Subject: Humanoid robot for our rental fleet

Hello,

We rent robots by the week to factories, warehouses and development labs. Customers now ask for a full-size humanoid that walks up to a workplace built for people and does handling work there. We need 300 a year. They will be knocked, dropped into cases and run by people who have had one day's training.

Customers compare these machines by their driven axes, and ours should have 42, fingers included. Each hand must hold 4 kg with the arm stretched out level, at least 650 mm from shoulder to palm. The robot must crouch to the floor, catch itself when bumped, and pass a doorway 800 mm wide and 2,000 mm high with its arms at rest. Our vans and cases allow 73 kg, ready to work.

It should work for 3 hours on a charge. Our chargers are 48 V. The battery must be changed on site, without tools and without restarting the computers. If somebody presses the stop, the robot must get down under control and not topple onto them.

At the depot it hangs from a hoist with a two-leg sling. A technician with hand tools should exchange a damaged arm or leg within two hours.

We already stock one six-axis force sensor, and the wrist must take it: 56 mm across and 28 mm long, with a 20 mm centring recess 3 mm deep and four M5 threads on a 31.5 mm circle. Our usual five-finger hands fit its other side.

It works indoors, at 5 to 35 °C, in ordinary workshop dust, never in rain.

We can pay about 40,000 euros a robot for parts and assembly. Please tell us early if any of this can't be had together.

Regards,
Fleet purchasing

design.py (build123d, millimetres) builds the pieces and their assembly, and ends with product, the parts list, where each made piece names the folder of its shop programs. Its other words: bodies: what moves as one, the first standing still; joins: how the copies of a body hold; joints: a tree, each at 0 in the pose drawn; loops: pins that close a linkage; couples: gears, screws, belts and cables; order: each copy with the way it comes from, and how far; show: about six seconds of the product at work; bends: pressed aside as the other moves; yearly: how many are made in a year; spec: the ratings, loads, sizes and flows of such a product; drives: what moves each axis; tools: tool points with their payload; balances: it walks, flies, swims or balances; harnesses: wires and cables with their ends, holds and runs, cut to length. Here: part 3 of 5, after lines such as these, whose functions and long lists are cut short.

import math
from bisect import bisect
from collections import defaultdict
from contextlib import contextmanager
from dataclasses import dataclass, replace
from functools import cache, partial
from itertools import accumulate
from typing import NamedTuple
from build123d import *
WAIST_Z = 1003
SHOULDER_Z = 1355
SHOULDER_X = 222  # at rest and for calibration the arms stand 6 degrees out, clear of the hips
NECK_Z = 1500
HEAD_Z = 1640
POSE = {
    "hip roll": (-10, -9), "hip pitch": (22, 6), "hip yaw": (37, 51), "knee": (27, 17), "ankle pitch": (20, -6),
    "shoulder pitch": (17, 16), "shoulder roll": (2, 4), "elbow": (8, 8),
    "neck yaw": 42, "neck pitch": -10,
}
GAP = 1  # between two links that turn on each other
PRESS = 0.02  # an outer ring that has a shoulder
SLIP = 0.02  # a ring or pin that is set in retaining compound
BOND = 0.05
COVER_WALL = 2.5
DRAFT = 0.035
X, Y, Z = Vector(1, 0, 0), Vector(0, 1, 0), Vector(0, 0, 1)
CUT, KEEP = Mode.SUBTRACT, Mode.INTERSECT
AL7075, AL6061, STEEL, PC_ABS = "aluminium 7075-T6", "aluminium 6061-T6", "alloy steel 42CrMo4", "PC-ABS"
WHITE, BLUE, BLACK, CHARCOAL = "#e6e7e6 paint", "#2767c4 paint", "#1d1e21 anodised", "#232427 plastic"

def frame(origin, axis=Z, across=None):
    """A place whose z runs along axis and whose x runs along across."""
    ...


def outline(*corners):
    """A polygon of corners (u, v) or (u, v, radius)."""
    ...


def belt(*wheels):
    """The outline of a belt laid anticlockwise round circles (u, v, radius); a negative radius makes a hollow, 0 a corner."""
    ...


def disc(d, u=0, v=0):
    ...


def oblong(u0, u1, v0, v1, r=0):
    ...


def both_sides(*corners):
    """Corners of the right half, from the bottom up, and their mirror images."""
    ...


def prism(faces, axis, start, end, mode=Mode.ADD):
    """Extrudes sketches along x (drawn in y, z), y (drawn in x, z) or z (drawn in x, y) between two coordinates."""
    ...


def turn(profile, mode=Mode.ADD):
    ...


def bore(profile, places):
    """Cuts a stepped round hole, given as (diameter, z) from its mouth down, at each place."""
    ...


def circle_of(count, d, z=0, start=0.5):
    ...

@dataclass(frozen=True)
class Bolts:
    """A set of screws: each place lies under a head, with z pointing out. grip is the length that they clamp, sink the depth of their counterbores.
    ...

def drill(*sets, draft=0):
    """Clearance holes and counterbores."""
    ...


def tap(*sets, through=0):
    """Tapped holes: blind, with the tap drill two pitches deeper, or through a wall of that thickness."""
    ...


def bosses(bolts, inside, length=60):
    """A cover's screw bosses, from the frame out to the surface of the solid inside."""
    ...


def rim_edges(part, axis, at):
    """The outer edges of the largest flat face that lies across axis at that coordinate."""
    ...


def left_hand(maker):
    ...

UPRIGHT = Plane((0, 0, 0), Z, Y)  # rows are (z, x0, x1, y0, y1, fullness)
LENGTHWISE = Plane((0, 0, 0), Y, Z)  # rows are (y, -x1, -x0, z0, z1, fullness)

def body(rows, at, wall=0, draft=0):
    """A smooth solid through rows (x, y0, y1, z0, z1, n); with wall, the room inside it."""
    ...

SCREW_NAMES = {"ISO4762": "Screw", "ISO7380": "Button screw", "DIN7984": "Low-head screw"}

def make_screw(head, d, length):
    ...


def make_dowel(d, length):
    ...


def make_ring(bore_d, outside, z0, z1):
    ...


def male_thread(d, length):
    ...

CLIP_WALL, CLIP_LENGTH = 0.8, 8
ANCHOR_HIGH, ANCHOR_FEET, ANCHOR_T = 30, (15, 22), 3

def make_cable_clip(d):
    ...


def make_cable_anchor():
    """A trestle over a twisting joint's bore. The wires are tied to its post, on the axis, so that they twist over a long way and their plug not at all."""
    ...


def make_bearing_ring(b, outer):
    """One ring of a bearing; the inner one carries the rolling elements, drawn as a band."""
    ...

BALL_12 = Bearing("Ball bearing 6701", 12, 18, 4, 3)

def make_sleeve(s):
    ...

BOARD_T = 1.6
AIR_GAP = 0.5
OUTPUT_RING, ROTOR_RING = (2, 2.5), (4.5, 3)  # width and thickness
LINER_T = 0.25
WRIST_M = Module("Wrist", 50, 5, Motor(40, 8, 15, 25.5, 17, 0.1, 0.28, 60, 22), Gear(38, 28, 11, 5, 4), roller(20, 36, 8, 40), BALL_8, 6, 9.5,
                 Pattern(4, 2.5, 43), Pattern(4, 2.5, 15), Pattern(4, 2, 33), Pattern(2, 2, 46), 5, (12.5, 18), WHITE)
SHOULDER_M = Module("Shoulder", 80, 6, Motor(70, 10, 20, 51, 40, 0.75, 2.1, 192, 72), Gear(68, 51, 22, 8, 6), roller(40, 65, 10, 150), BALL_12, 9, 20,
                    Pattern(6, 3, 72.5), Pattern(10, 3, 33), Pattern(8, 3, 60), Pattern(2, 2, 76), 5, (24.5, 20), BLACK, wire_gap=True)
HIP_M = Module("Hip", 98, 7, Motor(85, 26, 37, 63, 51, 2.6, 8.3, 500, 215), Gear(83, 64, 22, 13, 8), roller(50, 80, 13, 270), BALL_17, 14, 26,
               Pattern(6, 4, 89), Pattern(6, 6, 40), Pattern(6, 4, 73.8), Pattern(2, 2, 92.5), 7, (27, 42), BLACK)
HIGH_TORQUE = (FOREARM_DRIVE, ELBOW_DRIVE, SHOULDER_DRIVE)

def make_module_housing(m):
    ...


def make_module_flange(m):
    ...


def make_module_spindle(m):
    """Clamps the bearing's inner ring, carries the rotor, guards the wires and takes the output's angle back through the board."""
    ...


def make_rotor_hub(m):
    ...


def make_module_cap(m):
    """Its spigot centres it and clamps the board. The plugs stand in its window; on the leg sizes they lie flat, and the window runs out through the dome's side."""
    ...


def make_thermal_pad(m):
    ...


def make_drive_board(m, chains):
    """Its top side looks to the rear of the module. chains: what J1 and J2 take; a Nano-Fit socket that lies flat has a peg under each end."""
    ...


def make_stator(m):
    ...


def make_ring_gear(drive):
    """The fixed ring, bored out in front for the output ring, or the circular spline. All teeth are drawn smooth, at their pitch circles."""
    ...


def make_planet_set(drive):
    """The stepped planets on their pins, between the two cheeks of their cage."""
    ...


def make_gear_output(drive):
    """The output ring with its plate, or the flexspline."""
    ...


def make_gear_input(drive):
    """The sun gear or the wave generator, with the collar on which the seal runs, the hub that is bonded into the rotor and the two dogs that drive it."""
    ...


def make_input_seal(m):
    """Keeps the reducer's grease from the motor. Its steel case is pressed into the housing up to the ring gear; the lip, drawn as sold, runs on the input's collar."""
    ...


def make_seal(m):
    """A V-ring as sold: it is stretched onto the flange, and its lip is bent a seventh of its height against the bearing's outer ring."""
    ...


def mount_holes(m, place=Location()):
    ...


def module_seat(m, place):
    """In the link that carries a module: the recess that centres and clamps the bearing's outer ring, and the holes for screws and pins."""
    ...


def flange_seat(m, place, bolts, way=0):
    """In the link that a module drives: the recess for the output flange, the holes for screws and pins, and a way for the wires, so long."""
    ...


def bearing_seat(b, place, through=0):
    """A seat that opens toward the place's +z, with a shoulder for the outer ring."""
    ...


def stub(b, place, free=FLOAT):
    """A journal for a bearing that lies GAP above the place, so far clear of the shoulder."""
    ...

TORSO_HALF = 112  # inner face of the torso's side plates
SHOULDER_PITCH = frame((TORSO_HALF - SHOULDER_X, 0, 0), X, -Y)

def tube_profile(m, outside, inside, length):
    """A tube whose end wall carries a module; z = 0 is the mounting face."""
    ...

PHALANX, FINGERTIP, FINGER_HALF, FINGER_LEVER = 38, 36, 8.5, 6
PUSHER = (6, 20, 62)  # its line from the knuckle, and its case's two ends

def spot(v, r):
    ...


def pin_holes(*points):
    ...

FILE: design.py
def make_fingertip(digit):
    root = digit.middle + (digit.tip - digit.middle) * 0.46
    with BuildPart() as tip:
        prism(belt(spot(root, 7.5), spot(digit.tip, 6)), "y", -8, 8)
        fillet(rim_edges(tip.part, Axis.Y, 8) + rim_edges(tip.part, Axis.Y, -8), 4)
        for y in (-4, 1.2):
            prism(belt(spot(digit.middle, 8), spot(root, 5)), "y", y, y + 2.8)
        prism(disc(2, digit.middle.X, digit.middle.Z), "y", -FINGER_HALF, FINGER_HALF)
        prism(disc(2, digit.tendon.X, digit.tendon.Z), "y", -4, 4)
    return tip.part


def make_coupler(digit):
    """The crossed link that curls the fingertip with the phalanx."""
    with BuildPart() as coupler:
        prism(belt(spot(digit.anchor, 1.9), spot(digit.tendon, 1.9)), "y", -1, 1)
        prism(pin_holes(digit.anchor, digit.tendon), "y", -1, 1, CUT)
    return coupler.part


def make_push_rod(digit):
    with BuildPart() as rod:
        prism(disc(4, PUSHER[0]), "z", digit.pin.Z - 1.5, digit.pin.Z + 38)
        prism(disc(2, digit.pin.X, digit.pin.Z), "y", -6, 6)
    return rod.part


def make_pin(d, z0, z1):
    with BuildPart() as pin:
        prism(disc(d), "z", z0, z1)
    return pin.part


# ---------------------------------------------------------------- Torso (origin: on the waist axis, under the base plate)

TORSO_Z = WAIST_Z + 17
BASE_T, PLATE_T = 8, SHOULDER_M.wall
TORSO_OUT = TORSO_HALF + PLATE_T
SHELF_Z, BACK_Y, BEAM_Y = 68, -52, 80  # the shelf's top, and the inner faces of back plate and chest beam
BRIDGE_Z, BRIDGE_TOP = 378, 422
TORSO_WAIST = Pos(0, 0, WAIST_Z - TORSO_Z)
TORSO_SHOULDER = Pos(SHOULDER_X, 0, SHOULDER_Z - TORSO_Z)
WAIST_BOLTS = HIP_M.output_bolts(TORSO_WAIST, 9)


def side_bolts(d, *spots):
    return Bolts(d, 12 if d > 3 else 10, PLATE_T - d, [frame(((TORSO_OUT - d) * way, y, z), X * way) for way in (1, -1) for y, z in spots], d + 1)


def one_side(bolts, way=1):
    return replace(bolts, places=[p for p in bolts.places if p.position.X * way > 0])


BASE_BOLTS = side_bolts(4, (-45, 4), (-5, 4), (35, 4), (70, 4))
SHELF_BOLTS = side_bolts(3, (-42, SHELF_Z - 3), (76, SHELF_Z - 3))
BACK_BOLTS = side_bolts(3, (BACK_Y - 3, 85), (BACK_Y - 3, 190), (BACK_Y - 3, 295))
BEAM_BOLTS = side_bolts(3, (BEAM_Y + 3, 290), (BEAM_Y + 3, 315))
BRIDGE_BOLTS = side_bolts(4, (-24, BRIDGE_Z + 7), (24, BRIDGE_Z + 7))
FRAME_BOLTS = (BASE_BOLTS, SHELF_BOLTS, BACK_BOLTS, BEAM_BOLTS, BRIDGE_BOLTS)
SIDE_FRONT, CHEST_BACK = 89, 66
CHEST_STUDS = Bolts(3, 6, 0, [frame(((TORSO_HALF + PLATE_T / 2) * way, SIDE_FRONT, z), Y) for way in (1, -1) for z in (100, 255)])  # the cover pulls off by hand
STUD_BALL, STUD_NECK, STUD_HIGH, STUD_SOCKET_D = 4.2, 3, 5, 7
CHEST_ROWS = [(z, -125, 125, 60 - front, front, 4.8) for z, front in ((17, 124), (80, 133), (200, 140), (265, 135), (305, 122))]
CHEST_EDGE = ((84, 18), (160, 21), (160, 301), (90, 304), (CHEST_BACK, 270, 15), (CHEST_BACK, 36, 15))
POWER_BOARD_SIZE, POWER_BOARD_STAND = (204, 72), 6
POWER_BOARD = Pos(0, 68, BASE_T + POWER_BOARD_STAND)
POWER_BOARD_HOLES = [(x, y) for x in (-97, 0, 97) for y in (-31, 31)]
POWER_BOARD_BOLTS = Bolts(3, 14, POWER_BOARD_STAND + BOARD_T, [POWER_BOARD * Pos(x, y, BOARD_T) for x, y in POWER_BOARD_HOLES])
BATTERY_HALF, BATTERY_Y, BATTERY_HIGH, BATTERY_TONGUE = 90, (-48, 92), 164, 6
BATTERY_BOLTS = Bolts(5, 14, 4, [Pos(x, BATTERY_Y[1] + 18, SHELF_Z + 4) for x in (-55, 55)])  # thumb screws
CLINCH_HOLE = 6.4
RESERVE_Z = (250, 286)
RESERVE_BOLTS = Bolts(3, 8, 3, [frame((x, BACK_Y - 3, 268), -Y) for x in (-72, 72)], 4)
BACK_FACE = BACK_Y - PLATE_T
DOCK_HALF, DOCK_BACK, DOCK_HIGH = 32, -78, 12
BLADES, BLADE_T = ((-24, -18, 10), (-14, -10, 7), (-6, 7, 12), (11, 24, 12)), 2.4  # sides and length: charging, the short pilot, minus, plus
DOCK_BOLTS = Bolts(3, 10, 5, [Pos(x, (DOCK_BACK + BACK_FACE) / 2, SHELF_Z + 5) for x in (-24, 24)], DOCK_HIGH)
SIDE_UNIT = frame((TORSO_OUT, 6, 237), X)
SIDE_UNIT_BOLTS = Bolts(3, 8, 3, [Pos(x, y, 3) for x in (-28, 28) for y in (-45, 45)])
AI_BACK, MOTION_BACK = -128, -92
AI_BOLTS = Bolts(4, 10, 4, [frame((x, BACK_FACE - 4, z), -Y) for x in (-97, 97) for z in (105, 205)])
MOTION_BOLTS = Bolts(3, 8, 3, [frame((x, BACK_FACE - 3, z), -Y) for x in (-68, 68) for z in (290, 350)])
FAN = frame((0, MOTION_BACK, 330), -Y)
FAN_BOLTS = Bolts(4, 20, 15, [Pos(x, y, 15) for x in (-35.75, 35.75) for y in (-35.75, 35.75)], 0, "ISO7380")  # 80 mm fan
PANEL = frame((0, AI_BACK, 148), -Y)
PANEL_SIZE, PANEL_DEPTH, GRILLE_D = (226, 156), 22, 92
PANEL_BOLTS = Bolts(3, 8, 3, circle_of(4, 72, 3))
GRILLE_BOLTS = Bolts(3, 25, 20, [Pos(0, 0, 20)], 4, "ISO7380")
CONSOLE_BACK = -132
CONSOLE_BOLTS = Bolts(3, 8, 3, [Pos(x, -84, BASE_T + 3) for x in (-58, 58)])
CONTROLS = {name: frame((x, CONSOLE_BACK, 46), -Y) for name, x in (("Stop button", 14), ("Main switch", -18), ("Start button", -43), ("Charging socket", -68))}
CONTROL_DEPTH = 24
CHEST_CAMERA = frame((0, BEAM_Y + PLATE_T, 322), Y)
CAMERA_BOLTS = Bolts(3, 10, 6, [frame((x, 0, -6), -Z) for x in (-22.5, 22.5)])
SPEAKER = frame((0, BEAM_Y + PLATE_T, 361), Y)
SPEAKER_BOLTS = Bolts(3, 8, 3, [Pos(x, 0, 3) for x in (-30, 30)])
MIC_D, MIC_STAND = 62, 30
MIC_BOARD = frame((0, BEAM_Y + PLATE_T + MIC_STAND, 266), Y, -X)
MIC_HOLES = [(-11, 22), (11, 22), (0, -24)]
MIC_BOLTS = Bolts(3, 35, MIC_STAND + BOARD_T, [MIC_BOARD * Pos(x, y, BOARD_T) for x, y in MIC_HOLES])
EYE_BOLTS = Bolts(8, 13, 0, [Pos(x, 0, BRIDGE_Z + 14) for x in (-97, 97)])
POST_D, POST_FOOT_D, POST_COLLAR_D = 55, 74, 76
POST_BOLTS = Bolts(3, 10, 4, circle_of(4, 65, BRIDGE_TOP + 4))


def make_torso_base():
    hub = TORSO_WAIST.position.Z + HIP_M.link_z
    with BuildPart() as base:
        prism(outline(*both_sides((70, -92, 8), (TORSO_HALF, -58), (TORSO_HALF, 86), (102, 105, 5))), "z", 0, BASE_T)
        prism(disc(84), "z", hub, 0)
        windows = [oblong(a * way, b * way, y0, y1, 9) for way in (1, -1) for a, b, y0, y1 in ((52, 92, -50, 24), (10, 88, 50, 90))]
        prism([oblong(-44, 44, -80, -52, 9), *windows], "z", 0, BASE_T, CUT)
        flange_seat(HIP_M, TORSO_WAIST, WAIST_BOLTS, 20)
        tap(BASE_BOLTS)
        tap(POWER_BOARD_BOLTS, CONSOLE_BOLTS, through=BASE_T - hub)
    return base.part


@cache
def make_torso_side():
    with BuildPart() as side:
        prism(outline((-61, -1, 4), (80, -1, 4), (SIDE_FRONT, 50, 20), (SIDE_FRONT, 326, 12), (36, BRIDGE_Z + 14, 14), (-36, BRIDGE_Z + 14, 14), (-61, 345, 20)), "x", TORSO_HALF, TORSO_OUT)
        windows = [oblong(-42, 56, 18, 52, 9), outline((-42, 82, 9), (62, 82, 9), (-42, 172, 9)), outline((70, 96, 9), (70, 184, 9), (-32, 184, 9)), oblong(-42, 58, 200, 274, 12)]
        prism(windows, "x", TORSO_HALF, TORSO_OUT, CUT)
        module_seat(SHOULDER_M, TORSO_SHOULDER * SHOULDER_PITCH)
        drill(*map(one_side, FRAME_BOLTS))
        tap(one_side(CHEST_STUDS))
        tap(SIDE_UNIT_BOLTS.moved(SIDE_UNIT), through=PLATE_T)
    return side.part


def make_battery_shelf():
    """With two rails for the pack, a tail for its dock, and a notch at each side for the wires."""
    with BuildPart() as shelf:
        prism(outline(*both_sides((DOCK_HALF, DOCK_BACK, 3), (DOCK_HALF, BACK_Y + 0.5, 5.5), (TORSO_HALF, BACK_Y + 0.5), (TORSO_HALF, -30), (95, -30, 7), (95, 64, 7), (TORSO_HALF, 64),
                                  (TORSO_HALF, 86), (66, 120, 8), (44, 120, 8), (44, 100, 8.5))), "z", SHELF_Z - PLATE_T, SHELF_Z)
        prism([oblong(way * (BATTERY_HALF + 0.3), way * 94, -45, 85) for way in (1, -1)], "z", SHELF_Z, SHELF_Z + 3)
        prism([oblong(way * 8, way * 76, -34, 80, 12) for way in (1, -1)], "z", 0, SHELF_Z, CUT)
        tap(SHELF_BOLTS)
        tap(DOCK_BOLTS, through=PLATE_T)
        prism([disc(CLINCH_HOLE, p.position.X, p.position.Y) for p in BATTERY_BOLTS.places], "z", 0, SHELF_Z, CUT)
    return shelf.part


def make_back_plate():
    with BuildPart() as plate:
        prism(outline(*both_sides((TORSO_HALF, SHELF_Z + BATTERY_TONGUE + 0.3), (TORSO_HALF, 305), (66, 372, 10))), "y", BACK_FACE, BACK_Y)
        prism([oblong(-84, 84, 90, 246, 14), oblong(-54, 54, 264, 356, 14)], "y", BACK_FACE, BACK_Y, CUT)
        tap(BACK_BOLTS)
        tap(AI_BOLTS, MOTION_BOLTS, through=PLATE_T)
        drill(RESERVE_BOLTS)
    return plate.part


def make_chest_beam():
    with BuildPart() as beam:
        prism(outline(*both_sides((5, 236, 4), (5, 281, 6), (TORSO_HALF, 281), (TORSO_HALF, 324), (46, 386, 12))), "y", BEAM_Y, BEAM_Y + PLATE_T)
        prism([outline((44 * way, 298, 7), (94 * way, 298, 7), (94 * way, 324, 7), (44 * way, 370, 7)) for way in (1, -1)], "y", BEAM_Y, BEAM_Y + PLATE_T, CUT)
        tap(BEAM_BOLTS)
        tap(SPEAKER_BOLTS.moved(SPEAKER), MIC_BOLTS, through=PLATE_T)
        drill(CAMERA_BOLTS.moved(CHEST_CAMERA))
    return beam.part


def make_neck_bridge():
    with BuildPart() as bridge:
        prism(outline(*both_sides((37, BRIDGE_TOP - 8, 12), (82, BRIDGE_Z), (TORSO_HALF, BRIDGE_Z), (TORSO_HALF, BRIDGE_Z + 14), (78, BRIDGE_Z + 14, 12), (41, BRIDGE_TOP, 8))), "y", -36, 36)
        prism([disc(44), *(oblong(way * 44, way * 78, -22, 22, 9) for way in (1, -1))], "z", BRIDGE_Z, BRIDGE_TOP, CUT)
        tap(BRIDGE_BOLTS)
        tap(POST_BOLTS, through=8)
        tap(EYE_BOLTS, through=14)
    return bridge.part


def make_lifting_eye():
    with BuildPart() as eye:
        turn([(0, -EYE_BOLTS.length), (8, -EYE_BOLTS.length), (8, 0), (20, 0), (20, 3), (14, 6), (0, 6)])
        add(Pos(0, 0, 18) * Rot(90, 0, 0) * Solid.make_torus(14, 4))
    return eye.part


def make_chest_cover():
    with BuildPart() as cover:
        add(body(CHEST_ROWS, UPRIGHT))
        add(inside := body(CHEST_ROWS, UPRIGHT, COVER_WALL), mode=CUT)
        bosses(CHEST_STUDS, body(CHEST_ROWS, UPRIGHT, 1))
        add([inside & place * Solid.make_cone(STUD_SOCKET_D / 2, (STUD_SOCKET_D - 60 * DRAFT) / 2, 60) for place in CHEST_STUDS.places], mode=CUT)
        prism(outline(*CHEST_EDGE), "x", -130, 130, KEEP)
        z = MIC_BOARD.position.Z
        prism([oblong(-34, 34, z - 34, z + 33, 12), oblong(-41, 41, z - 6, z + 6, 2), oblong(-6, 6, z - 46, z, 2), *(disc(5, x, 196) for x in (-62, -48, 48, 62))], "y", 100, 160, CUT)
    return cover.part


def make_ball_stud():
    d, length = CHEST_STUDS.d, CHEST_STUDS.length
    with BuildPart() as stud:
        turn([(0, -length), (d, -length), (d, 0), (5, 0), (5, 0.8), (STUD_NECK, 0.8), (STUD_NECK, STUD_HIGH), (0, STUD_HIGH)])
        with Locations((0, 0, STUD_HIGH)):
            Sphere(STUD_BALL / 2)
    return stud.part


def make_stud_socket():
    with BuildPart() as socket:
        turn([(STUD_BALL + 0.4, 1), (STUD_SOCKET_D - 0.1, 1), (STUD_SOCKET_D - 0.1 - 7 * DRAFT, 8), (STUD_BALL + 0.1, 8), (STUD_BALL + 0.1, STUD_HIGH - 0.8),
              (STUD_NECK + 0.1, STUD_HIGH - 1.45), (STUD_NECK + 0.1, 2.4)])
    return socket.part


def panel_skin(wall):
    half, high = PANEL_SIZE[0] / 2 - wall, PANEL_SIZE[1] / 2 - wall
    with BuildPart() as skin:
        extrude(oblong(-half, half, -high, high, 13 - wall), PANEL_DEPTH - wall, taper=2)
        fillet(rim_edges(skin.part, Axis.Z, PANEL_DEPTH - wall), 8 - wall)
    return skin.part


def make_back_panel():
    """With a well for the grille, whose floor is screwed to the computer."""
    ledge, well = PANEL_DEPTH - 4, GRILLE_D - 4
    with BuildPart() as panel:
        add(panel_skin(0))
        add(panel_skin(COVER_WALL), mode=CUT)
        turn([(58, 0), (well + 3, 0), (well + 4, ledge - 2), (well + 8.4, ledge - 2), (well + 8.7, PANEL_DEPTH - 1), (58, PANEL_DEPTH - 1)])
        bore([(GRILLE_D + 0.8, PANEL_DEPTH), (GRILLE_D + 0.5, ledge), (well, ledge), (well - 1, 3)], [Location()])
        drill(PANEL_BOLTS)
    return panel.part


def make_grille():
    with BuildPart() as grille:
        turn([(0, 0), (9, 0), (9, 18), (GRILLE_D, 18), (GRILLE_D, PANEL_DEPTH + 0.5, 1), (0, PANEL_DEPTH + 0.5)])
        spokes = [oblong(-50, 50, -2, 2), oblong(-2, 2, -50, 50)]
        prism([f for d in (28, 44, 60, 76) for f in (disc(d + 4) - disc(d) - spokes).faces()], "z", 17, 25, CUT)
        drill(GRILLE_BOLTS)
    return grille.part


def make_console():
    """Two struts take a blow on the stop button to the battery shelf."""
    with BuildPart() as console:
        prism(outline((-94, BASE_T), (-94, 66), (CONSOLE_BACK, 66, 4), (CONSOLE_BACK, 26, 8), (-114, BASE_T, 8)), "x", -84, 84)
        offset(amount=-COVER_WALL, openings=console.faces().sort_by(Axis.Y)[-1])
        prism(oblong(-66, 66, -100, -78, 4), "z", BASE_T, BASE_T + 3)
        for way in (1, -1):
            prism(outline((-96, 40), (BACK_Y + 0.3, 60), (BACK_Y + 0.3, 66), (-96, 66)), "x", 80 * way, 84 * way)
        bore([(16.2, 1), (16.2, -4)], CONTROLS.values())
        prism([oblong(x, x + 3, 36, 56, 1.4) for x in range(42, 74, 7)], "y", CONSOLE_BACK - 1, CONSOLE_BACK + 4, CUT)
        drill(CONSOLE_BOLTS)
    return console.part


def make_button(cap_d, cap_high):
    """For a 16 mm panel hole."""
    with BuildPart() as button:
        turn([(0, -CONTROL_DEPTH), (14, -CONTROL_DEPTH), (14, -10), (16, -10), (16, 0), (19, 0), (19, cap_high / 2), (cap_d, cap_high / 2), (cap_d, cap_high, cap_high / 5), (0, cap_high)])
    return button.part


def make_charging_socket():
    with BuildPart() as socket:
        add(make_button(20, 5))
        prism([disc(15) - disc(11), disc(2.5, -2.5), disc(2.5, 2.5)], "z", -2, 5, CUT)
    return socket.part


def dock_blades(play, mode):
    low = SHELF_Z + (BATTERY_TONGUE - BLADE_T) / 2
    prism([oblong(x0 - play, x1 + play, BACK_FACE - 5, BACK_FACE + length + play, 1.5) for x0, x1, length in BLADES], "z", low, low + BLADE_T, mode)


def make_battery():
    """It slides in by its handle until its tongue lies under the back plate and on the dock's blades; two thumb screws hold its front."""
    front = BATTERY_Y[1]
    with BuildPart() as pack:
        prism(oblong(-BATTERY_HALF, BATTERY_HALF, *BATTERY_Y, 10), "z", SHELF_Z, SHELF_Z + BATTERY_HIGH)
        chamfer(rim_edges(pack.part, Axis.Z, SHELF_Z + BATTERY_HIGH), 3)
        prism([oblong(p.position.X - 11, p.position.X + 11, 80, p.position.Y + 10, 8) for p in BATTERY_BOLTS.places], "z", SHELF_Z, SHELF_Z + BATTERY_BOLTS.grip)
        prism(oblong(-40, 40, BACK_FACE, BATTERY_Y[0] + 5, 4), "z", SHELF_Z, SHELF_Z + BATTERY_TONGUE)
        prism(oblong(-58, 58, front - 12, front + 37, 12) - oblong(-48, 48, front - 4, front + 28, 4), "z", SHELF_Z + 73, SHELF_Z + 91)
        dock_blades(0.3, CUT)
        drill(BATTERY_BOLTS)
    return pack.part


def make_battery_dock():
    with BuildPart() as dock:
        prism(oblong(-DOCK_HALF, DOCK_HALF, DOCK_BACK, BACK_FACE - 0.5, 3), "z", SHELF_Z, SHELF_Z + DOCK_HIGH)
        dock_blades(0, Mode.ADD)
        drill(DOCK_BOLTS)
    return dock.part


def make_thumb_screw(b):
    with BuildPart() as screw:
        turn([(0, -b.length), (b.d, -b.length, 0.5), (b.d, 0), (10, 0), (10, 7.5), (20, 7.5, 0.5), (20, 11.5, 0.5), (0, 11.5)])
    return screw.part


def make_clinch_nut():
    with BuildPart() as nut:
        turn([(5, -0.9), (CLINCH_HOLE, -0.9), (CLINCH_HOLE, 0), (8.7, 0), (8.7, 2), (5, 2)])
    return nut.part


def make_side_unit(high):
    """A ribbed case on a foot plate, which sheds its heat into the air and the torso's side."""
    with BuildPart() as unit:
        prism(oblong(-33, 33, -50, 50, 4), "z", 0, SIDE_UNIT_BOLTS.grip)
        prism(oblong(-31, 31, -30, 39, 3), "z", SIDE_UNIT_BOLTS.grip, high)
        prism([oblong(x - 2, x + 2, -40, 40) for x in range(-24, 25, 8)], "z", high - 5, high, CUT)
        drill(SIDE_UNIT_BOLTS)
    return unit.part


def make_reserve_battery():
    with BuildPart() as pack:
        prism(oblong(-80, 80, *RESERVE_Z, 5), "y", BACK_Y, 36)
        tap(RESERVE_BOLTS)
    return pack.part


def make_ai_computer():
    with BuildPart() as case:
        prism(oblong(-88, 88, 84, 214, 6), "y", AI_BACK, BACK_FACE)
        prism(oblong(-104, 104, 96, 214, 5), "y", BACK_FACE - 4, BACK_FACE)
        prism([oblong(way * 82, way * 90, y, y + 4) for way in (1, -1) for y in range(-120, -70, 9)], "z", 80, 220, CUT)
        drill(AI_BOLTS)
        tap(PANEL_BOLTS.moved(PANEL), GRILLE_BOLTS.moved(PANEL))
    return case.part


def make_motion_computer():
    with BuildPart() as case:
        prism(oblong(-60, 60, 272, 388, 6), "y", MOTION_BACK, BACK_FACE)
        prism(oblong(-74, 74, 282, 358, 4), "y", BACK_FACE - 3, BACK_FACE)
        prism([oblong(x - 2, x + 2, MOTION_BACK - 1, MOTION_BACK + 10) for x in (-52, -44, -24, -16, -8, 0, 8, 16, 24, 44, 52)], "z", 260, 400, CUT)
        drill(MOTION_BOLTS)
        tap(FAN_BOLTS.moved(FAN))
    return case.part


def make_fan():
    with BuildPart() as fan:
        prism(oblong(-40, 40, -40, 40, 4), "z", 0, 15)
        prism(disc(76), "z", 0, 15, CUT)
        prism(disc(30), "z", 0, 14)
        prism([oblong(-39, 39, -1.5, 1.5), oblong(-1.5, 1.5, -39, 39)], "z", 0, 2)
        prism([Rot(0, 0, 40 * k) * outline((13, -3), (36, 2), (34, 12), (13, 3)) for k in range(9)], "z", 9, 12)
        drill(FAN_BOLTS)
    return fan.part


def make_camera(width):
    with BuildPart() as camera:
        prism(oblong(-width / 2, width / 2, -13, 13, 9), "z", 0, 25)
        chamfer(rim_edges(camera.part, Axis.Z, 25), 1.5)
        prism([disc(9, share * width) for share in (-0.36, -0.12, 0.12, 0.36)], "z", 24, 25, CUT)
        tap(CAMERA_BOLTS)
    return camera.part


def make_speaker():
    with BuildPart() as speaker:
        prism(oblong(-36, 36, -7, 7, 5), "z", 0, 3)
        prism(oblong(-24, 24, -19, 19, 8), "z", 0, 16)
        turn([(0, 16), (32, 16), (12, 12), (0, 14)], CUT)
        drill(SPEAKER_BOLTS)
    return speaker.part


def make_power_board():
    half, deep = POWER_BOARD_SIZE[0] / 2, POWER_BOARD_SIZE[1] / 2
    with BuildPart() as board:
        prism(oblong(-half, half, -deep, deep), "z", 0, BOARD_T)
        prism([disc(3.2, *hole) for hole in POWER_BOARD_HOLES], "z", 0, BOARD_T, CUT)
    return board.part


def make_microphone_board():
    with BuildPart() as board:
        prism(disc(MIC_D), "z", 0, BOARD_T)
        prism([disc(3.2, *hole) for hole in MIC_HOLES], "z", 0, BOARD_T, CUT)
    return board.part


# ---------------------------------------------------------------- Neck and head (origin: on the neck's pitch axis)

POST_LENGTH = NECK_Z - TORSO_Z - BRIDGE_TOP
NECK_YAW = Pos(0, 0, NECK_Z - HEAD_Z)
NECK_FOOT = NECK_YAW.position.Z + WRIST_M.link_z
GIMBAL_HALF, GIMBAL_BACK, ROLL_RISE = 29, -88, 28
GIMBAL_OUT = GIMBAL_HALF + WRIST_M.wall
NECK_PITCH = frame((GIMBAL_HALF, 0, 0), X, Z)
NECK_ROLL = frame((0, GIMBAL_BACK, ROLL_RISE), -Y, Z)
NECK_ARM_T, NECK_SPLIT = 8, -20
NECK_STAY_BOLTS = Bolts(3, 10, 4, [frame((NECK_SPLIT - 4, y, NECK_FOOT + 7), -X) for y in (-8, 8)], 20)
GIMBAL_BOLTS = Bolts(2.5, 8, 2.5, [frame((way * (GIMBAL_HALF + 2.5), GIMBAL_BACK - 2.5, ROLL_RISE + z), -Y) for way in (1, -1) for z in (-9, 9)], 3)
HEAD_PLATE_Y, HEAD_PLATE_T = GIMBAL_BACK - WRIST_M.link_z, 7.5
HEAD_BOLTS = Bolts(3, 8, 3, [frame((way * 60, HEAD_PLATE_Y - 3.5, z), X * way) for way in (1, -1) for z in (34, 54)], 20, "ISO7380")
HEAD_ROWS = [(-104, -64, 64, 6, 81, 4.5), (-88, -75, 75, -7, 86, 5), (-55, -84, 84, -20, 89, 5.5), (0, -87, 87, -27, 90, 6), (55, -86, 86, -32, 86, 6),
             (90, -82, 82, -32, 78, 6), (108, -75, 75, -28, 67, 5)]
HEAD_WALL = 3
FACE = Pos(0, 83, 11) * Rot(-31, 0, 0) * frame((0, 0, 0), Y, -X)  # it looks down; its y runs up the visor
VISOR_T = 3
HEAD_CAMERA = FACE * Pos(0, -4, -29)
SIDE_WINDOW = [(-76, 64, 8), (-68, 22, 10), (18, 4, 14), (62, 46, 8), (20, 62, 30)]
SIDE_FRAME = [(-88, 72, 12), (-78, 13, 14), (26, -9, 20), (82, 50, 8), (26, 71, 30)]

YOKE_RELIEF = (-73, 73, -68, -20, 6)  # in the underside, for the yoke's arms when the head looks up and tilts at once
CROWN_WINDOW = both_sides((48, -80, 14), (58, 20, 60), (52, 92, 16))


def post_profile():
    tube = tube_profile(WRIST_M, POST_D, WRIST_M.d + 0.6, POST_LENGTH)
    return [*tube[:2], (POST_D, 4 - POST_LENGTH), (POST_FOOT_D, 4 - POST_LENGTH, 0.5), (POST_FOOT_D, -POST_LENGTH, 0.3), *tube[3:]]


def make_neck_post():
    with BuildPart() as post:
        turn(post_profile())
        mount_holes(WRIST_M)
        drill(POST_BOLTS.moved(Pos(0, 0, TORSO_Z - NECK_Z)))
    return post.part


def neck_collar_profile():
    return [(POST_D + BOND, WRIST_M.wall, 0.3), (POST_COLLAR_D, WRIST_M.wall, 1), (POST_COLLAR_D, -2, 2), (POST_D + BOND, -2, 0.3)]


def make_neck_collar():
    with BuildPart() as collar:
        turn(neck_collar_profile())
    return collar.part


def neck_arm(way):
    """One arm of the yoke: it curves out from the foot, and bows backward on its way up to the pitch axis."""
    inside, foot = GIMBAL_OUT + GAP, NECK_FOOT
    front = [(0, foot), (26, foot), (inside + NECK_ARM_T, foot + 44, 50), (inside + NECK_ARM_T, 30), (inside, 30), (inside, foot + 46, 42), (22, foot + 14, 6), (0, foot + 14)]
    with BuildPart() as arm:
        prism(outline(*((c[0] * way, *c[1:]) for c in front)), "y", -60, 30)
        prism(belt((0, 0, 17), (0, -58, 42), (-18, foot + 14, 0), (-18, foot, 0), (18, foot, 0), (18, foot + 14, 0), (6, -60, -26)), "x", -50, 50, KEEP)
    return arm.part


def make_neck_yoke():
    with BuildPart() as yoke:
        add(neck_arm(1))
        prism(oblong(NECK_SPLIT, 1, -18, 18), "z", NECK_FOOT, NECK_FOOT + 14)
        flange_seat(WRIST_M, NECK_YAW, WRIST_M.output_bolts(NECK_YAW, 9), 14)
        flange_seat(WRIST_M, NECK_PITCH, WRIST_M.output_bolts(NECK_PITCH), NECK_ARM_T)
        tap(NECK_STAY_BOLTS)
    return yoke.part


def make_neck_stay():
    with BuildPart() as stay:
        add(neck_arm(-1))
        prism(oblong(NECK_SPLIT, 1, -30, 30), "z", NECK_FOOT, 0, CUT)
        bearing_seat(BALL_12, frame((-GIMBAL_OUT - GAP, 0, 0), X), NECK_ARM_T)
        drill(NECK_STAY_BOLTS)
    return stay.part


def make_gimbal_side(way):
    """The right one carries the pitch module, the left one the journal for the stay."""
    with BuildPart() as side:
        prism(belt((0, 0, WRIST_M.d / 2 + 1), (GIMBAL_BACK, ROLL_RISE + 15, 0), (GIMBAL_BACK, ROLL_RISE - 15, 0)), "x", GIMBAL_HALF * way, GIMBAL_OUT * way)
        prism(belt((-42, 13, 11), (-64, 20, 8)), "x", -50, 50, CUT)
        if way > 0:
            module_seat(WRIST_M, NECK_PITCH)
        else:
            stub(BALL_12, frame((-GIMBAL_OUT, 0, 0), -X))
        tap(one_side(GIMBAL_BOLTS, way))
    return side.part


def make_gimbal_back():
    with BuildPart() as back:
        prism(oblong(-GIMBAL_OUT - 1.5, GIMBAL_OUT + 1.5, ROLL_RISE - 25, ROLL_RISE + 25, 12), "y", GIMBAL_BACK - WRIST_M.wall, GIMBAL_BACK)
        module_seat(WRIST_M, NECK_ROLL)
        drill(GIMBAL_BOLTS)
    return back.part


def make_head_plate():
    with BuildPart() as plate:
        prism(oblong(-57, 57, 11, 75, 18), "y", HEAD_PLATE_Y - HEAD_PLATE_T, HEAD_PLATE_Y)
        prism([oblong(x - 3.3, x + 3.3, 24, 64, 3.2) for x in (-40, -30, -20, 20, 30, 40)], "y", -110, -90, CUT)
        prism(disc(14, 0, 58), "y", -110, -90, CUT)
        flange_seat(WRIST_M, NECK_ROLL, WRIST_M.output_bolts(NECK_ROLL))
        tap(HEAD_BOLTS)
    return plate.part


@cache
def head_skin(wall):
    return body(HEAD_ROWS, LENGTHWISE, wall)


def behind_face(wall):
    """The head less all that lies before the slanted face and the brow."""
    return head_skin(wall) - FACE * Solid.make_box(240, 240, 90, Plane((-120, -120, -wall))) - Solid.make_box(240, 20, 240, Plane((-120, HEAD_ROWS[-1][0] - 0.5 - wall, -120)))


def visor_outline(less=0):
    return outline(*both_sides((70 - less, less - 40, 10 - less), (72 - less, 42 - less, 22 - less)))


def make_head_shell():
    with BuildPart() as shell:
        add(behind_face(0))
        add(behind_face(HEAD_WALL), mode=CUT)
        bosses(HEAD_BOLTS, head_skin(1.5), 20)
        add(head_skin(2) & HEAD_CAMERA * Solid.make_box(60, 120, 6, Plane((-30, -8, -6))))
        for way in (1, -1):
            add(Solid.extrude(Plane.YZ * outline(*SIDE_FRAME), X * 100 * way) - head_skin(1.2), mode=CUT)
        prism(outline(*SIDE_WINDOW), "x", -100, -60, CUT)
        prism(outline(*SIDE_WINDOW), "x", 60, 100, CUT)
        add(Solid.extrude(outline(*CROWN_WINDOW), Z * 100).moved(Pos(0, 0, 50)) - head_skin(1.6), mode=CUT)
        prism([oblong(-56, 56, -130, 52, 18), oblong(-77, 77, -48, 30, 14)], "z", -50, 18, CUT)
        prism(oblong(*YOKE_RELIEF), "z", -50, 0, CUT)
        add(FACE * Pos(0, 0, 1) * Solid.extrude(visor_outline(5), Z * (-HEAD_WALL - 1.5)), mode=CUT)
        drill(HEAD_BOLTS, CAMERA_BOLTS.moved(HEAD_CAMERA))
    return shell.part


def make_visor():
    with BuildPart() as visor:
        prism(visor_outline(), "z", 0, VISOR_T)
        prism(oblong(-52, 52, -22, 14, 12), "z", VISOR_T, VISOR_T + 2)
    return visor.part


@cache
def make_side_window():
    with BuildPart() as window:
        prism(Face(outline(*SIDE_WINDOW).outer_wire().offset_2d(-BOND)), "x", 60, 100)
        add(head_skin(1.6), mode=KEEP)
        add(head_skin(HEAD_WALL + 0.6), mode=CUT)
    return window.part


def make_crown_window():
    with BuildPart() as window:
        prism(Face(outline(*CROWN_WINDOW).outer_wire().offset_2d(-0.3)), "z", 50, 100)
        add(head_skin(-0.2), mode=KEEP)
        add(head_skin(1.6 - BOND), mode=CUT)
    return window.part


# ---------------------------------------------------------------- Links, parts list and order of assembly

pieces, makers, places, bodies = {}, {}, defaultdict(list), defaultdict(list)
joins, joints, loops, couples, drives, tools, bends, harnesses = [], [], [], [], [], [], [], []
benches, groups = [[]], []
KEYED = "by label, and by the length of its lead"


def rounded(v):
    return [round(c, 5) for c in v]


@dataclass(frozen=True)
class Link:
    """A body and the place of its origin. On the left (side -1) all that is given for the right is mirrored in x."""
    name: str
    origin: Location
    side: int = 0

    def called(self, name):
        return ("", "right ", "left ")[self.side] + name

    def flip(self, v):
        v = Vector(v)
        return Vector(-v.X, v.Y, v.Z) if self.side < 0 else v

    def point(self, p):
        return rounded((self.origin * Pos(self.flip(p))).position)

    def points(self, *ps):
        return [self.point(p) for p in ps]

    def way(self, v):
        return list((self.origin * Pos(self.flip(v))).position - self.origin.position)

    def place(self, place, symmetric="y"):
        """symmetric: the axis of the piece across which it is its own mirror image."""
        p = Plane(place)
        sign = {axis: -1 if self.side < 0 and axis == symmetric else 1 for axis in "xz"}
        return self.origin * Location(Plane(self.flip(p.origin), self.flip(p.x_dir) * sign["x"], self.flip(p.z_dir) * sign["z"]))

    def at(self, x, y, z):
        return replace(self, origin=self.origin * Pos(self.flip((x, y, z))))

    def angle(self, name):
        angle = POSE.get(name, 0)
        return angle[self.side > 0] if isinstance(angle, tuple) else angle

    def hinge(self, name, at, axis, limits, angle=None, **more):
        """The link that turns on this one; limits count from upright."""
        angle, spin = self.angle(name) if angle is None else angle, Vector(axis) * (self.side or 1)
        joints.append({"name": self.called(name), "type": "hinge", "on": self.name, "moves": self.called(name), "at": self.point(at), "axis": self.way(spin),
                       **({"range": [v - angle for v in limits]} if limits else {}), **more})
        swing = Pos(self.flip(at)) * Location((0, 0, 0), self.flip(spin), angle) * Pos(-self.flip(at))
        return Link(self.called(name), self.origin * swing, self.side)

    def put(self, piece, place=Location(), way=None, travel=100, symmetric="y"):
        places[piece].append(self.place(place, symmetric))
        copy = f"{piece}-{len(places[piece])}"
        bodies[self.name].append(copy)
        if way is not None:
            self.fit(copy, way, travel)
        return copy

    def fit(self, copies, way, travel=100):
        """A step of assembly: the copies come from way, or along a list of moves."""
        step = {"put": copies if isinstance(copies, list) else [copies]}
        if benches[-1]:
            step |= {"path": [self.way(v) for v in way]} if isinstance(way, list) else {"from": self.way(way), "travel": travel}
        benches[-1].append(step)

    def screw(self, *sets, then=None):
        """then: the rest of their way, where they start in a hollow."""
        for b in sets:
            size = f"M{b.d:g}x{b.length:g}"
            piece = f"{SCREW_NAMES[b.head]} {size}"
            pieces[piece], makers[piece] = {"bought": f"{b.head} {size}", "finish": "blackened steel"}, partial(make_screw, b.head, b.d, b.length)
            if b.head == "DIN7984":
                bought(piece, makers[piece], f"low-head socket screw DIN 7984 {size}", "steel", "blackened steel", 0.006 * b.d**2 * (b.length + b.d), threads=male_thread(b.d, b.length))
            by_way = defaultdict(list)
            for place in b.places:
                by_way[tuple(rounded(Plane(place).z_dir))].append(self.put(piece, place))
            for way, copies in by_way.items():
                self.fit(copies, [Vector(way) * (b.length + 1), then] if then else Vector(way), b.length + b.sink + 5)

    def dowel(self, copy, pins):
        size = f"{pins.d:g}x{pins.length}"
        name, d, sold_as = ("Coiled pin", pins.d + SLIP + PRESS, "coiled spring pin ISO 8748, heavy duty,") if pins.coiled else ("Dowel pin", pins.d, "hardened dowel pin ISO 8734")
        piece = bought(f"{name} {size}", partial(make_dowel, d, pins.length), f"{sold_as} {size}", "spring steel" if pins.coiled else "hardened steel", "ground steel", 0.006 * pins.d**2 * pins.length)
        copies = [self.put(piece, place * Pos(0, 0, pins.proud - pins.length)) for place in pins.places]
        self.fit(copies, Plane(pins.places[0]).z_dir, pins.length + 45)
        for pin in copies:
            join(pin, copy, "press" if pins.coiled or pins.pressed else "glue")

    def sleeve(self, copy, s, place):
        piece = bought(s.name, partial(make_sleeve, s), s.sold_as, "steel", "bright steel", 0.005 * (s.seat**2 - s.d**2) * s.width)
        join(self.put(piece, place, Plane(place).z_dir, 20), copy, "press")

    def plug(self, copy, kind, at, out, row):
        return {"on": copy, "by": kind, "at": self.point(at), "out": self.way(out), "row": self.way(row), "fitted_in_place": kind.startswith("JST"), "keyed": KEYED}

    def clip(self, copy, d, foot, up, along):
        """A clip for a bundle d across, bonded to a face of that copy. Gives the hold."""
        piece = bought(f"Cable clip {d}", partial(make_cable_clip, d), f"self-adhesive cable clip for {d} mm", "PA6", "black plastic", 0.2)
        join(clip := self.put(piece, frame(foot, up, Vector(along).normalized()), up, 10), copy, "glue")
        return {"by": clip, "at": self.point(Vector(foot) + up * (d / 2 + CLIP_WALL)), "along": self.way(along)}

    def anchor(self, copy, place):
        """A trestle for the wires on a joint's axis, bonded to a face of that copy. Gives the hold."""
        up = Plane(place).z_dir
        join(anchor := self.put(made("Cable anchor", make_cable_anchor, "PA12", CHARCOAL), place, up), copy, "glue")
        return {"tie": anchor, "at": self.point(place.position + up * ANCHOR_HIGH), "along": self.way(up)}

    def handed(self, name, maker, *rest):
        """The right or the left piece of a mirrored pair."""
        return made(self.called(name).capitalize(), maker if self.side > 0 else partial(left_hand, maker), *rest)


def made(name, maker, material, finish, **more):
    pieces[name], makers[name] = {"folder": name.lower().replace(" ", "_"), "material": material, "finish": finish, **more}, maker
    return name


def bought(name, maker, sold_as, material, finish, grams, **more):
    pieces[name], makers[name] = {"bought": sold_as, "material": material, "finish": finish, "grams": round(grams, 1), **more}, maker
    return name


def join(a, b, how):
    joins.append([a, b, how])


@contextmanager
def bench(name):
    """A group that is built aside."""
    benches.append([])
    yield "@" + name
    steps = benches.pop()
    groups.append({"group": name, "steps": steps})


def bearing(b, outer_link, inner_link, place):
    """Both rings of a bearing, the outer one first."""
    sold_as = f"{b.name.lower()}, {b.d} x {b.outside} x {b.width}"
    return [link.put(bought(f"{b.name} {ring} ring", partial(make_bearing_ring, b, ring == "outer"), sold_as, "bearing steel", "ground steel", b.grams * share), place)
            for link, ring, share in ((outer_link, "outer", 0.55), (inner_link, "inner", 0.45))]


class Actuator:
    """One joint module, built on its bench. case and output are the two links, with one origin; clock turns the output's screws.
    board, chains: the name of its board, if it isn't that of its size, and what its sockets take, if it isn't the legs' bus."""

    def __init__(self, joint, drive, case, output, place, clock=0, board=None, chains=None):
        m = self.module = drive.module
        self.name, self.centre = joint.name, case.place(place)
        fixed, out = Link(case.name, self.centre), Link(output.name, output.place(place * Rot(0, 0, clock)))
        rotor = fixed.hinge(f"{self.name} rotor", (0, 0, m.stack_z), Z, None)
        motor = f"frameless torque motor {m.motor.d} x {m.motor.stack}, bore {m.motor.bore}, wound to order for 48 V with a 10k NTC thermistor, {m.motor.torque} N m, peak {m.motor.peak} N m"
        kind = "compound planetary" if drive.planetary else "high-torque strain wave" if drive in HIGH_TORQUE else "strain wave"
        gearing = f"{kind} reducer, hollow set {m.gear.d} x {m.gear.length} made to order, {drive.ratio:.3g} to 1, {drive.rated} N m"
        gear_names = ("ring gear", "output ring gear", "sun gear") if drive.planetary else ("circular spline", "flexspline", "wave generator")
        ring_name, output_name, input_name = (f"{drive.name} {n}" for n in gear_names)

        def encoder(role, poles, inside, size, z):
            outside, thick = inside + 2 * size[0], size[1]
            return bought(f"{m.name} {role} encoder ring", partial(make_ring, inside + BOND, outside, z, z + thick), f"encoder magnet ring {inside:g} x {outside:g} x {thick:g}, {poles} poles",
                          "sintered neodymium magnet", "nickel", 0.0059 * (outside**2 - inside**2) * thick)

        with bench(f"{self.name} rotor set") as rotor_set:
            hub = rotor.put(made(f"{m.name} rotor hub", partial(make_rotor_hub, m), AL7075, "aluminium"), way=Z)
            magnets = rotor.put(bought(f"{m.name} motor rotor", partial(make_ring, m.motor.bore, m.motor.gap_d - 2 * AIR_GAP, m.stack_z - m.motor.stack, m.stack_z),
                                       motor, "steel ring with neodymium magnets", "nickel", m.motor.rotor_grams), way=-Z, travel=50)
            front, rear = (bearing(m.rotor_bearing, rotor, out, Pos(0, 0, z)) for z in (m.front_bearing_z, m.rear_bearing_z))
            rotor.fit(front, Z, 20)
            rotor.fit(rear, -Z, 20)
            rotor_ring = rotor.put(encoder("rotor", 20, m.neck_d, ROTOR_RING, m.rotor_ring_z), way=-Z, travel=20)
        with bench(f"{self.name} module") as self.group:
            self.housing = fixed.put(made(f"{m.name} module housing", partial(make_module_housing, m), AL6061, BLACK), way=Z)
            rollers = bearing(m.bearing, fixed, out, Pos(0, 0, m.bearing_z))
            fixed.fit(rollers, Z, 30)
            with bench(f"{self.name} flange set") as flange_set:
                flange = out.put(made(f"{m.name} module flange", partial(make_module_flange, m), AL7075, BLACK), way=Z)
                seal = out.put(bought(f"{m.name} output seal", partial(make_seal, m), f"V-ring seal {m.flange_d}, slim section moulded to order", "rubber NBR", "black rubber", 2), way=-Z, travel=30)
            out.fit(flange_set, Z, 30)
            spindle = out.put(made(f"{m.name} module spindle", partial(make_module_spindle, m), AL7075, "aluminium"), way=-Z)
            gear_out = out.put(bought(output_name, partial(make_gear_output, drive), gearing, "alloy steel", "bright steel", drive.grams * (0.34 if drive.planetary else 0.28),
                                      threads=m.output_bolts().threads(m.gear.boss)), way=-Z)
            out.dowel(flange, m.output_pins())
            if drive.planetary:
                cage = fixed.hinge(f"{self.name} planets", (0, 0, m.step_z), Z, None)
                planets = cage.put(bought(f"{drive.name} planet carrier", partial(make_planet_set, drive), gearing, "alloy steel", "bright steel", drive.grams * 0.16), way=-Z)
            fixed.put(bought(ring_name, partial(make_ring_gear, drive), gearing, "alloy steel", "grey steel", drive.grams * 0.42), way=-Z)
            fixed.dowel(self.housing, m.gear_pins())
            fixed.screw(m.gear_bolts())
            gear_in = rotor.put(bought(input_name, partial(make_gear_input, drive), gearing, "alloy steel", "bright steel", drive.grams * (0.08 if drive.planetary else 0.3)), way=-Z)
            input_seal = fixed.put(bought(f"{m.name} input seal", partial(make_input_seal, m), f"shaft seal {m.collar_d} x {m.winding_d} x 3 in a steel case, moulded to order",
                                          "rubber NBR", "black rubber", 0.002 * m.winding_d**2), way=-Z)
            stator = fixed.put(bought(f"{m.name} motor stator", partial(make_stator, m), motor, "silicon steel and copper", "copper", m.motor.stator_grams), way=-Z)
            fixed.fit(rotor_set, -Z)
            self.board = fixed.put(made(f"{board or m.name} drive board", partial(make_drive_board, m, chains or (LEG_BUS, LEG_BUS)), "FR4", "green plastic"), Pos(0, 0, m.board_z) * Rot(180, 0, 0), -Z, 20)
            output_ring = out.put(encoder("output", 2, m.rotor_bearing.d, OUTPUT_RING, m.tail_z), way=-Z, travel=20)
            liner = out.put(bought(f"{m.name} spindle liner", partial(make_ring, m.hollow - BOND - 2 * LINER_T, m.hollow - BOND, m.tail_z, m.pilot_z),
                                   f"thin-wall tube {m.hollow} x {LINER_T}, cut to length", "polyimide", "amber plastic", 0.0011 * m.hollow * (m.pilot_z - m.tail_z)), way=-Z)
            self.cap = lid = fixed.put(made(f"{m.name} module cap", partial(make_module_cap, m), AL6061, m.finish))
            if m.d > 90:
                with bench(f"{self.name} cap set") as lid:
                    fixed.fit(self.cap, Z)
                    pad = bought(f"{m.name} thermal pad", partial(make_thermal_pad, m), "soft thermal gap pad, 6 W/m K, self-adhesive", "silicone", "grey rubber", 4)
                    join(fixed.put(pad, way=Z, travel=20), self.cap, "glue")
            fixed.fit(lid, -Z, 30)
            fixed.screw(m.cap_bolts())
            fixed.dowel(self.housing, m.mount_pins())
        for a, b in ((seal, flange), (input_seal, self.housing), (front[0], hub), (rear[0], hub)):
            join(a, b, "press")
        for a, b in ((stator, self.housing), (magnets, hub), (rotor_ring, hub), (output_ring, spindle), (liner, spindle), (rollers[0], self.housing), (rollers[1], flange),
                     (spindle, flange), (gear_in, hub), (gear_out, spindle), (front[1], spindle), (rear[1], spindle)):
            join(a, b, "glue")
        join(stator, self.board, "solder")
        axis = Vector(next(j["axis"] for j in joints if j["name"] == self.name))
        sense = round(axis.dot(Vector(fixed.way(Z)))) * (1 if output.name == self.name else -1)
        if drive.planetary:
            couples.append({"follows": cage.name, "drive": self.name, "ratio": sense * drive.gearing.cage_to_output, "between": [planets, gear_out], "unit": True})
            couples.append({"follows": rotor.name, "drive": cage.name, "ratio": drive.gearing.sun_to_cage, "between": [gear_in, planets], "unit": True})
        else:
            couples.append({"follows": rotor.name, "drive": self.name, "ratio": -sense * drive.ratio, "between": [gear_in, gear_out], "unit": True})
        drives.append({"joint": self.name, "by": [stator, magnets], "rated": drive.rated, "peak": drive.peak, "speed": drive.speed, "brake": False})
        self.case = fixed

    def mount(self, way=None, travel=120):
        """Puts the module against its seat and screws it on. way is in the module's own axes."""
        self.case.fit(self.group, -Z if way is None else way, travel)
        self.case.screw(self.module.mount_bolts())

    def socket(self, ref):
        """J1 is for the wires that stay on the housing's link, J2 for those that go through the hollow."""
        return {"board": self.board, "ref": ref, "fitted_in_place": True, "keyed": KEYED}

    def pigtail(self, ref):
        """The same, plugged on the module's bench before the cap goes on."""
        return self.socket(ref) | {"after": self.board}

    def hollow(self, *hold):
        """The way from J2 through the spindle to the output. hold: a clip or anchor between the two."""
        m = self.module
        if m.d > 90:
            way = [*hold, self.case.points((-10, 0, m.tail_z - 4), (-2, 0, m.tail_z - 1))]
        elif hold:
            way = [self.case.points((-15, 0, m.back_z - ANCHOR_HIGH - 3), (-8, 0, m.back_z - ANCHOR_HIGH - 12)), *hold]
        else:
            way = [self.case.points((-8, 0, m.end_z - 15), (0, 0, m.end_z - 9))]
        return [*way, self.case.points((0, 0, m.end_z + 8), (0, 0, m.bearing_z))]

    def hollow_back(self, *hold):
        """The same way, from the output."""
        return [stop if isinstance(stop, dict) else stop[::-1] for stop in reversed(self.hollow(*hold))]

    def anchor(self):
        return self.case.anchor(self.cap, frame((0, 0, self.module.back_z), -Z))


def placed(piece):
    shape = makers[piece]()
    return [place * shape for place in places[piece]]


# ---------------------------------------------------------------- Wiring
# Main pack 48 V 30 Ah on its dock, and reserve 3 Ah -> power board. The main switch parts both from it. The main pack's pilot contact breaks first when the pack is
# pulled: the board then blocks all current toward the dock, and only after that lets the reserve feed, so that the pack can be changed at work. It charges the reserve
# again at 0.3 A, and reports its voltage. The charging socket goes through the dock to the main pack's own charging port. The board gives:
#   motors, 48 V 25 A (60 A for seconds), through two switches in series. Only the start button closes them; the stop button and the motion computer open them, after
#   1.6 s (1.3 at least), of which the robot takes one to crouch. A chopper and the brake resistor take 24 A, and the drives brake no harder than keeps the rail under 58 V;
#   24 V from the converter: AI computer 5.4 A, which feeds the chest camera (USB); motion computer 1.9 A, which feeds its fan (12 V), the head camera and the microphone board.
# Every motor, its thermistor and both its encoders sit on their module's drive board. Each limb is one chain of 48 V and CAN from board to board, terminated in the motion computer
# and at its far end: in the hand, the inertial unit, or by the jumper of the last board, where one socket stays free. It is of thin, fine-stranded wires, several to a rail,
# which turn in the spindles' liners, and it has a plug pair where the limb comes off.
# No fuse is larger than the thinnest wires and contacts behind it: leg 30 A (6 x AWG20 and Nano-Fit, 36 A, down to the ankles), arm and waist 7.5 A (3 x AWG24 and XH, 9 A),
# neck 2 A, and 2 A behind the 24 V converters on the boards of wrist roll and waist (AWG26, PH).
# Peak torque and top speed don't come together: the drives hold a leg's draw to 30 A, and to 60 A for 0.15 s, which its fuse passes. That is both ankles at peak torque
# and top speed (32 A), or the knee at 300 N m up to 400 degrees a second. An arm's draw is held to 7.5 and 15 A in the same way.

BUS = {"+48V": "red", "GND": "black", "CANH": "brown", "CANL": "blue"}
LEG_BUS, ARM_BUS, LIGHT_BUS = (6, 20), (3, 24), (1, 26)  # wires to a rail, and their gauge
POWER_SIGNALS = ("RUN", "STOPPED_A", "STOPPED_B", "SENSE_A", "SENSE_B", "SENSE_BRAKE", "SENSE_RESERVE", "BACKUP")  # between power board and motion computer
LEG_PAIR, ARM_PAIR = "Nano-Fit 2x7", "Nano-Fit 2x4"
# Free lengths between the plugs and holds of each harness
CUT_LENGTHS = {
    "hip yoke": (150,), "hip pitch": (31, 157, 13.2), "hip yaw": (105, 155), "thigh": (70, 75), "knee": (68, 158, 95), "ankle": (165,), "shoulder": (155, 60), "shoulder fork": (130, 40),
    "arm twist": (34, 140, 60), "upper arm": (135,), "elbow": (120, 160, 60), "forearm": (105,), "wrist": (125, 64), "force sensor": (105, 50, 70), "hand": (75,),
    "neck yoke": (171, 171), "neck gimbal": (70,), "main battery": (55, 100), "battery pilot": (110, 95), "charging": (75,), "converter": (125, 120, 50),
    "brake resistor": (130, 120, 40), "reserve battery": (95, 120, 120), "AI supply": (150,), "motion computer": (90, 120, 150, 80),
    "neck feed": (65, 120, 93, 125, 118), "buttons": (170, 75, 120, 95), "ethernet": (165,), "fan": (75,), "chest camera": (180, 190), "head camera": (160, 165, 80),
    "microphones": (100, 90), "speaker": (175,), "inertial unit": (70, 100), "arm feed": (70, 120, 93, 105, 65), "legs": (80, 208, 60, 50, 75),
}


def bus_nets(size):
    """In the order of a plug's pins."""
    return [net for net in BUS for _ in range(1 if net.startswith("CAN") else size[0])]


def bus(size, amps, limb=None, labels="ab", rail="+48V"):
    """The wires of one link of a chain. limb: its name on the power board, if it starts there."""
    (count, gauge), wires = size, []
    for pin, net in enumerate(bus_nets(size), 1):
        signal = net.startswith("CAN")
        name = f"{net}_{limb.upper().replace(' ', '_')}>{net}" if limb and net != "GND" else net.replace("+48V", rail)
        wires.append([name, f"{labels[0]}.{pin}", f"{labels[1]}.{pin}", f"AWG{max(gauge, 24) if signal else gauge} PTFE flex {BUS[net]}", 0.05 if signal else round(amps / count, 2)])
    return {"wires": wires}


def pin_to_pin(size, amps, *nets, loaded=2):
    return {"wires": [[net, f"a.{k}", f"b.{k}", f"{size} {BUS.get(net[:4], 'red' if k <= loaded else 'grey')}", amps if k <= loaded else 0.05] for k, net in enumerate(nets, 1)]}


def ready_made(kind, d, amps):
    return {"cables": [{"kind": kind, "d": d, "from": "a", "to": "b", "amps": amps}]}


def harness(name, contents, start, *way, cover=None):
    """One run, laid at this step of assembly, from start along points and holds to the end that closes the way."""
    *way, end = way
    lengths, holds = iter(CUT_LENGTHS.get(name.removeprefix("left ").removeprefix("right "), ())), {}
    via = ["a", next(lengths, 0)]
    for stop in way:
        if isinstance(stop, dict):
            holds[label := f"h{len(holds) + 1}"] = stop
            via += [label, next(lengths, 0)]
        else:
            via += stop
    cover = cover or "twisted" * any(wire[0].startswith("CAN") for wire in contents.get("wires", ()))
    run = {"via": [*via, "b"], **({"cover": cover} if cover else {})}
    harnesses.append({"name": name.capitalize(), "after": benches[-1][-1]["put"][-1], "ends": {"a": start, "b": end}, "holds": holds, "runs": [run], **contents})


def branch(hold, run, way, label, end, wires=()):
    """A further end of the last harness. run: which of its cut lengths leads there from the hold."""
    last = harnesses[-1]
    last["ends"][label] = end
    last["runs"].append(last["runs"][0] | {"via": [hold, CUT_LENGTHS[last["name"].lower()][run], *way, label]})
    last["wires"] += wires


def mates(name):
    """For the end that plugs into the start of that harness."""
    return {"mates": f"{name.capitalize()}.a"}


def pressed_bearing(b, outer_link, inner_link, seat, place):
    """A bearing in a seat that opens toward the place's +z."""
    rings = bearing(b, outer_link, inner_link, place * Pos(0, 0, -b.width))
    outer_link.fit(rings, Plane(place).z_dir, 15)
    join(rings[0], seat, "press")
    return rings[1]
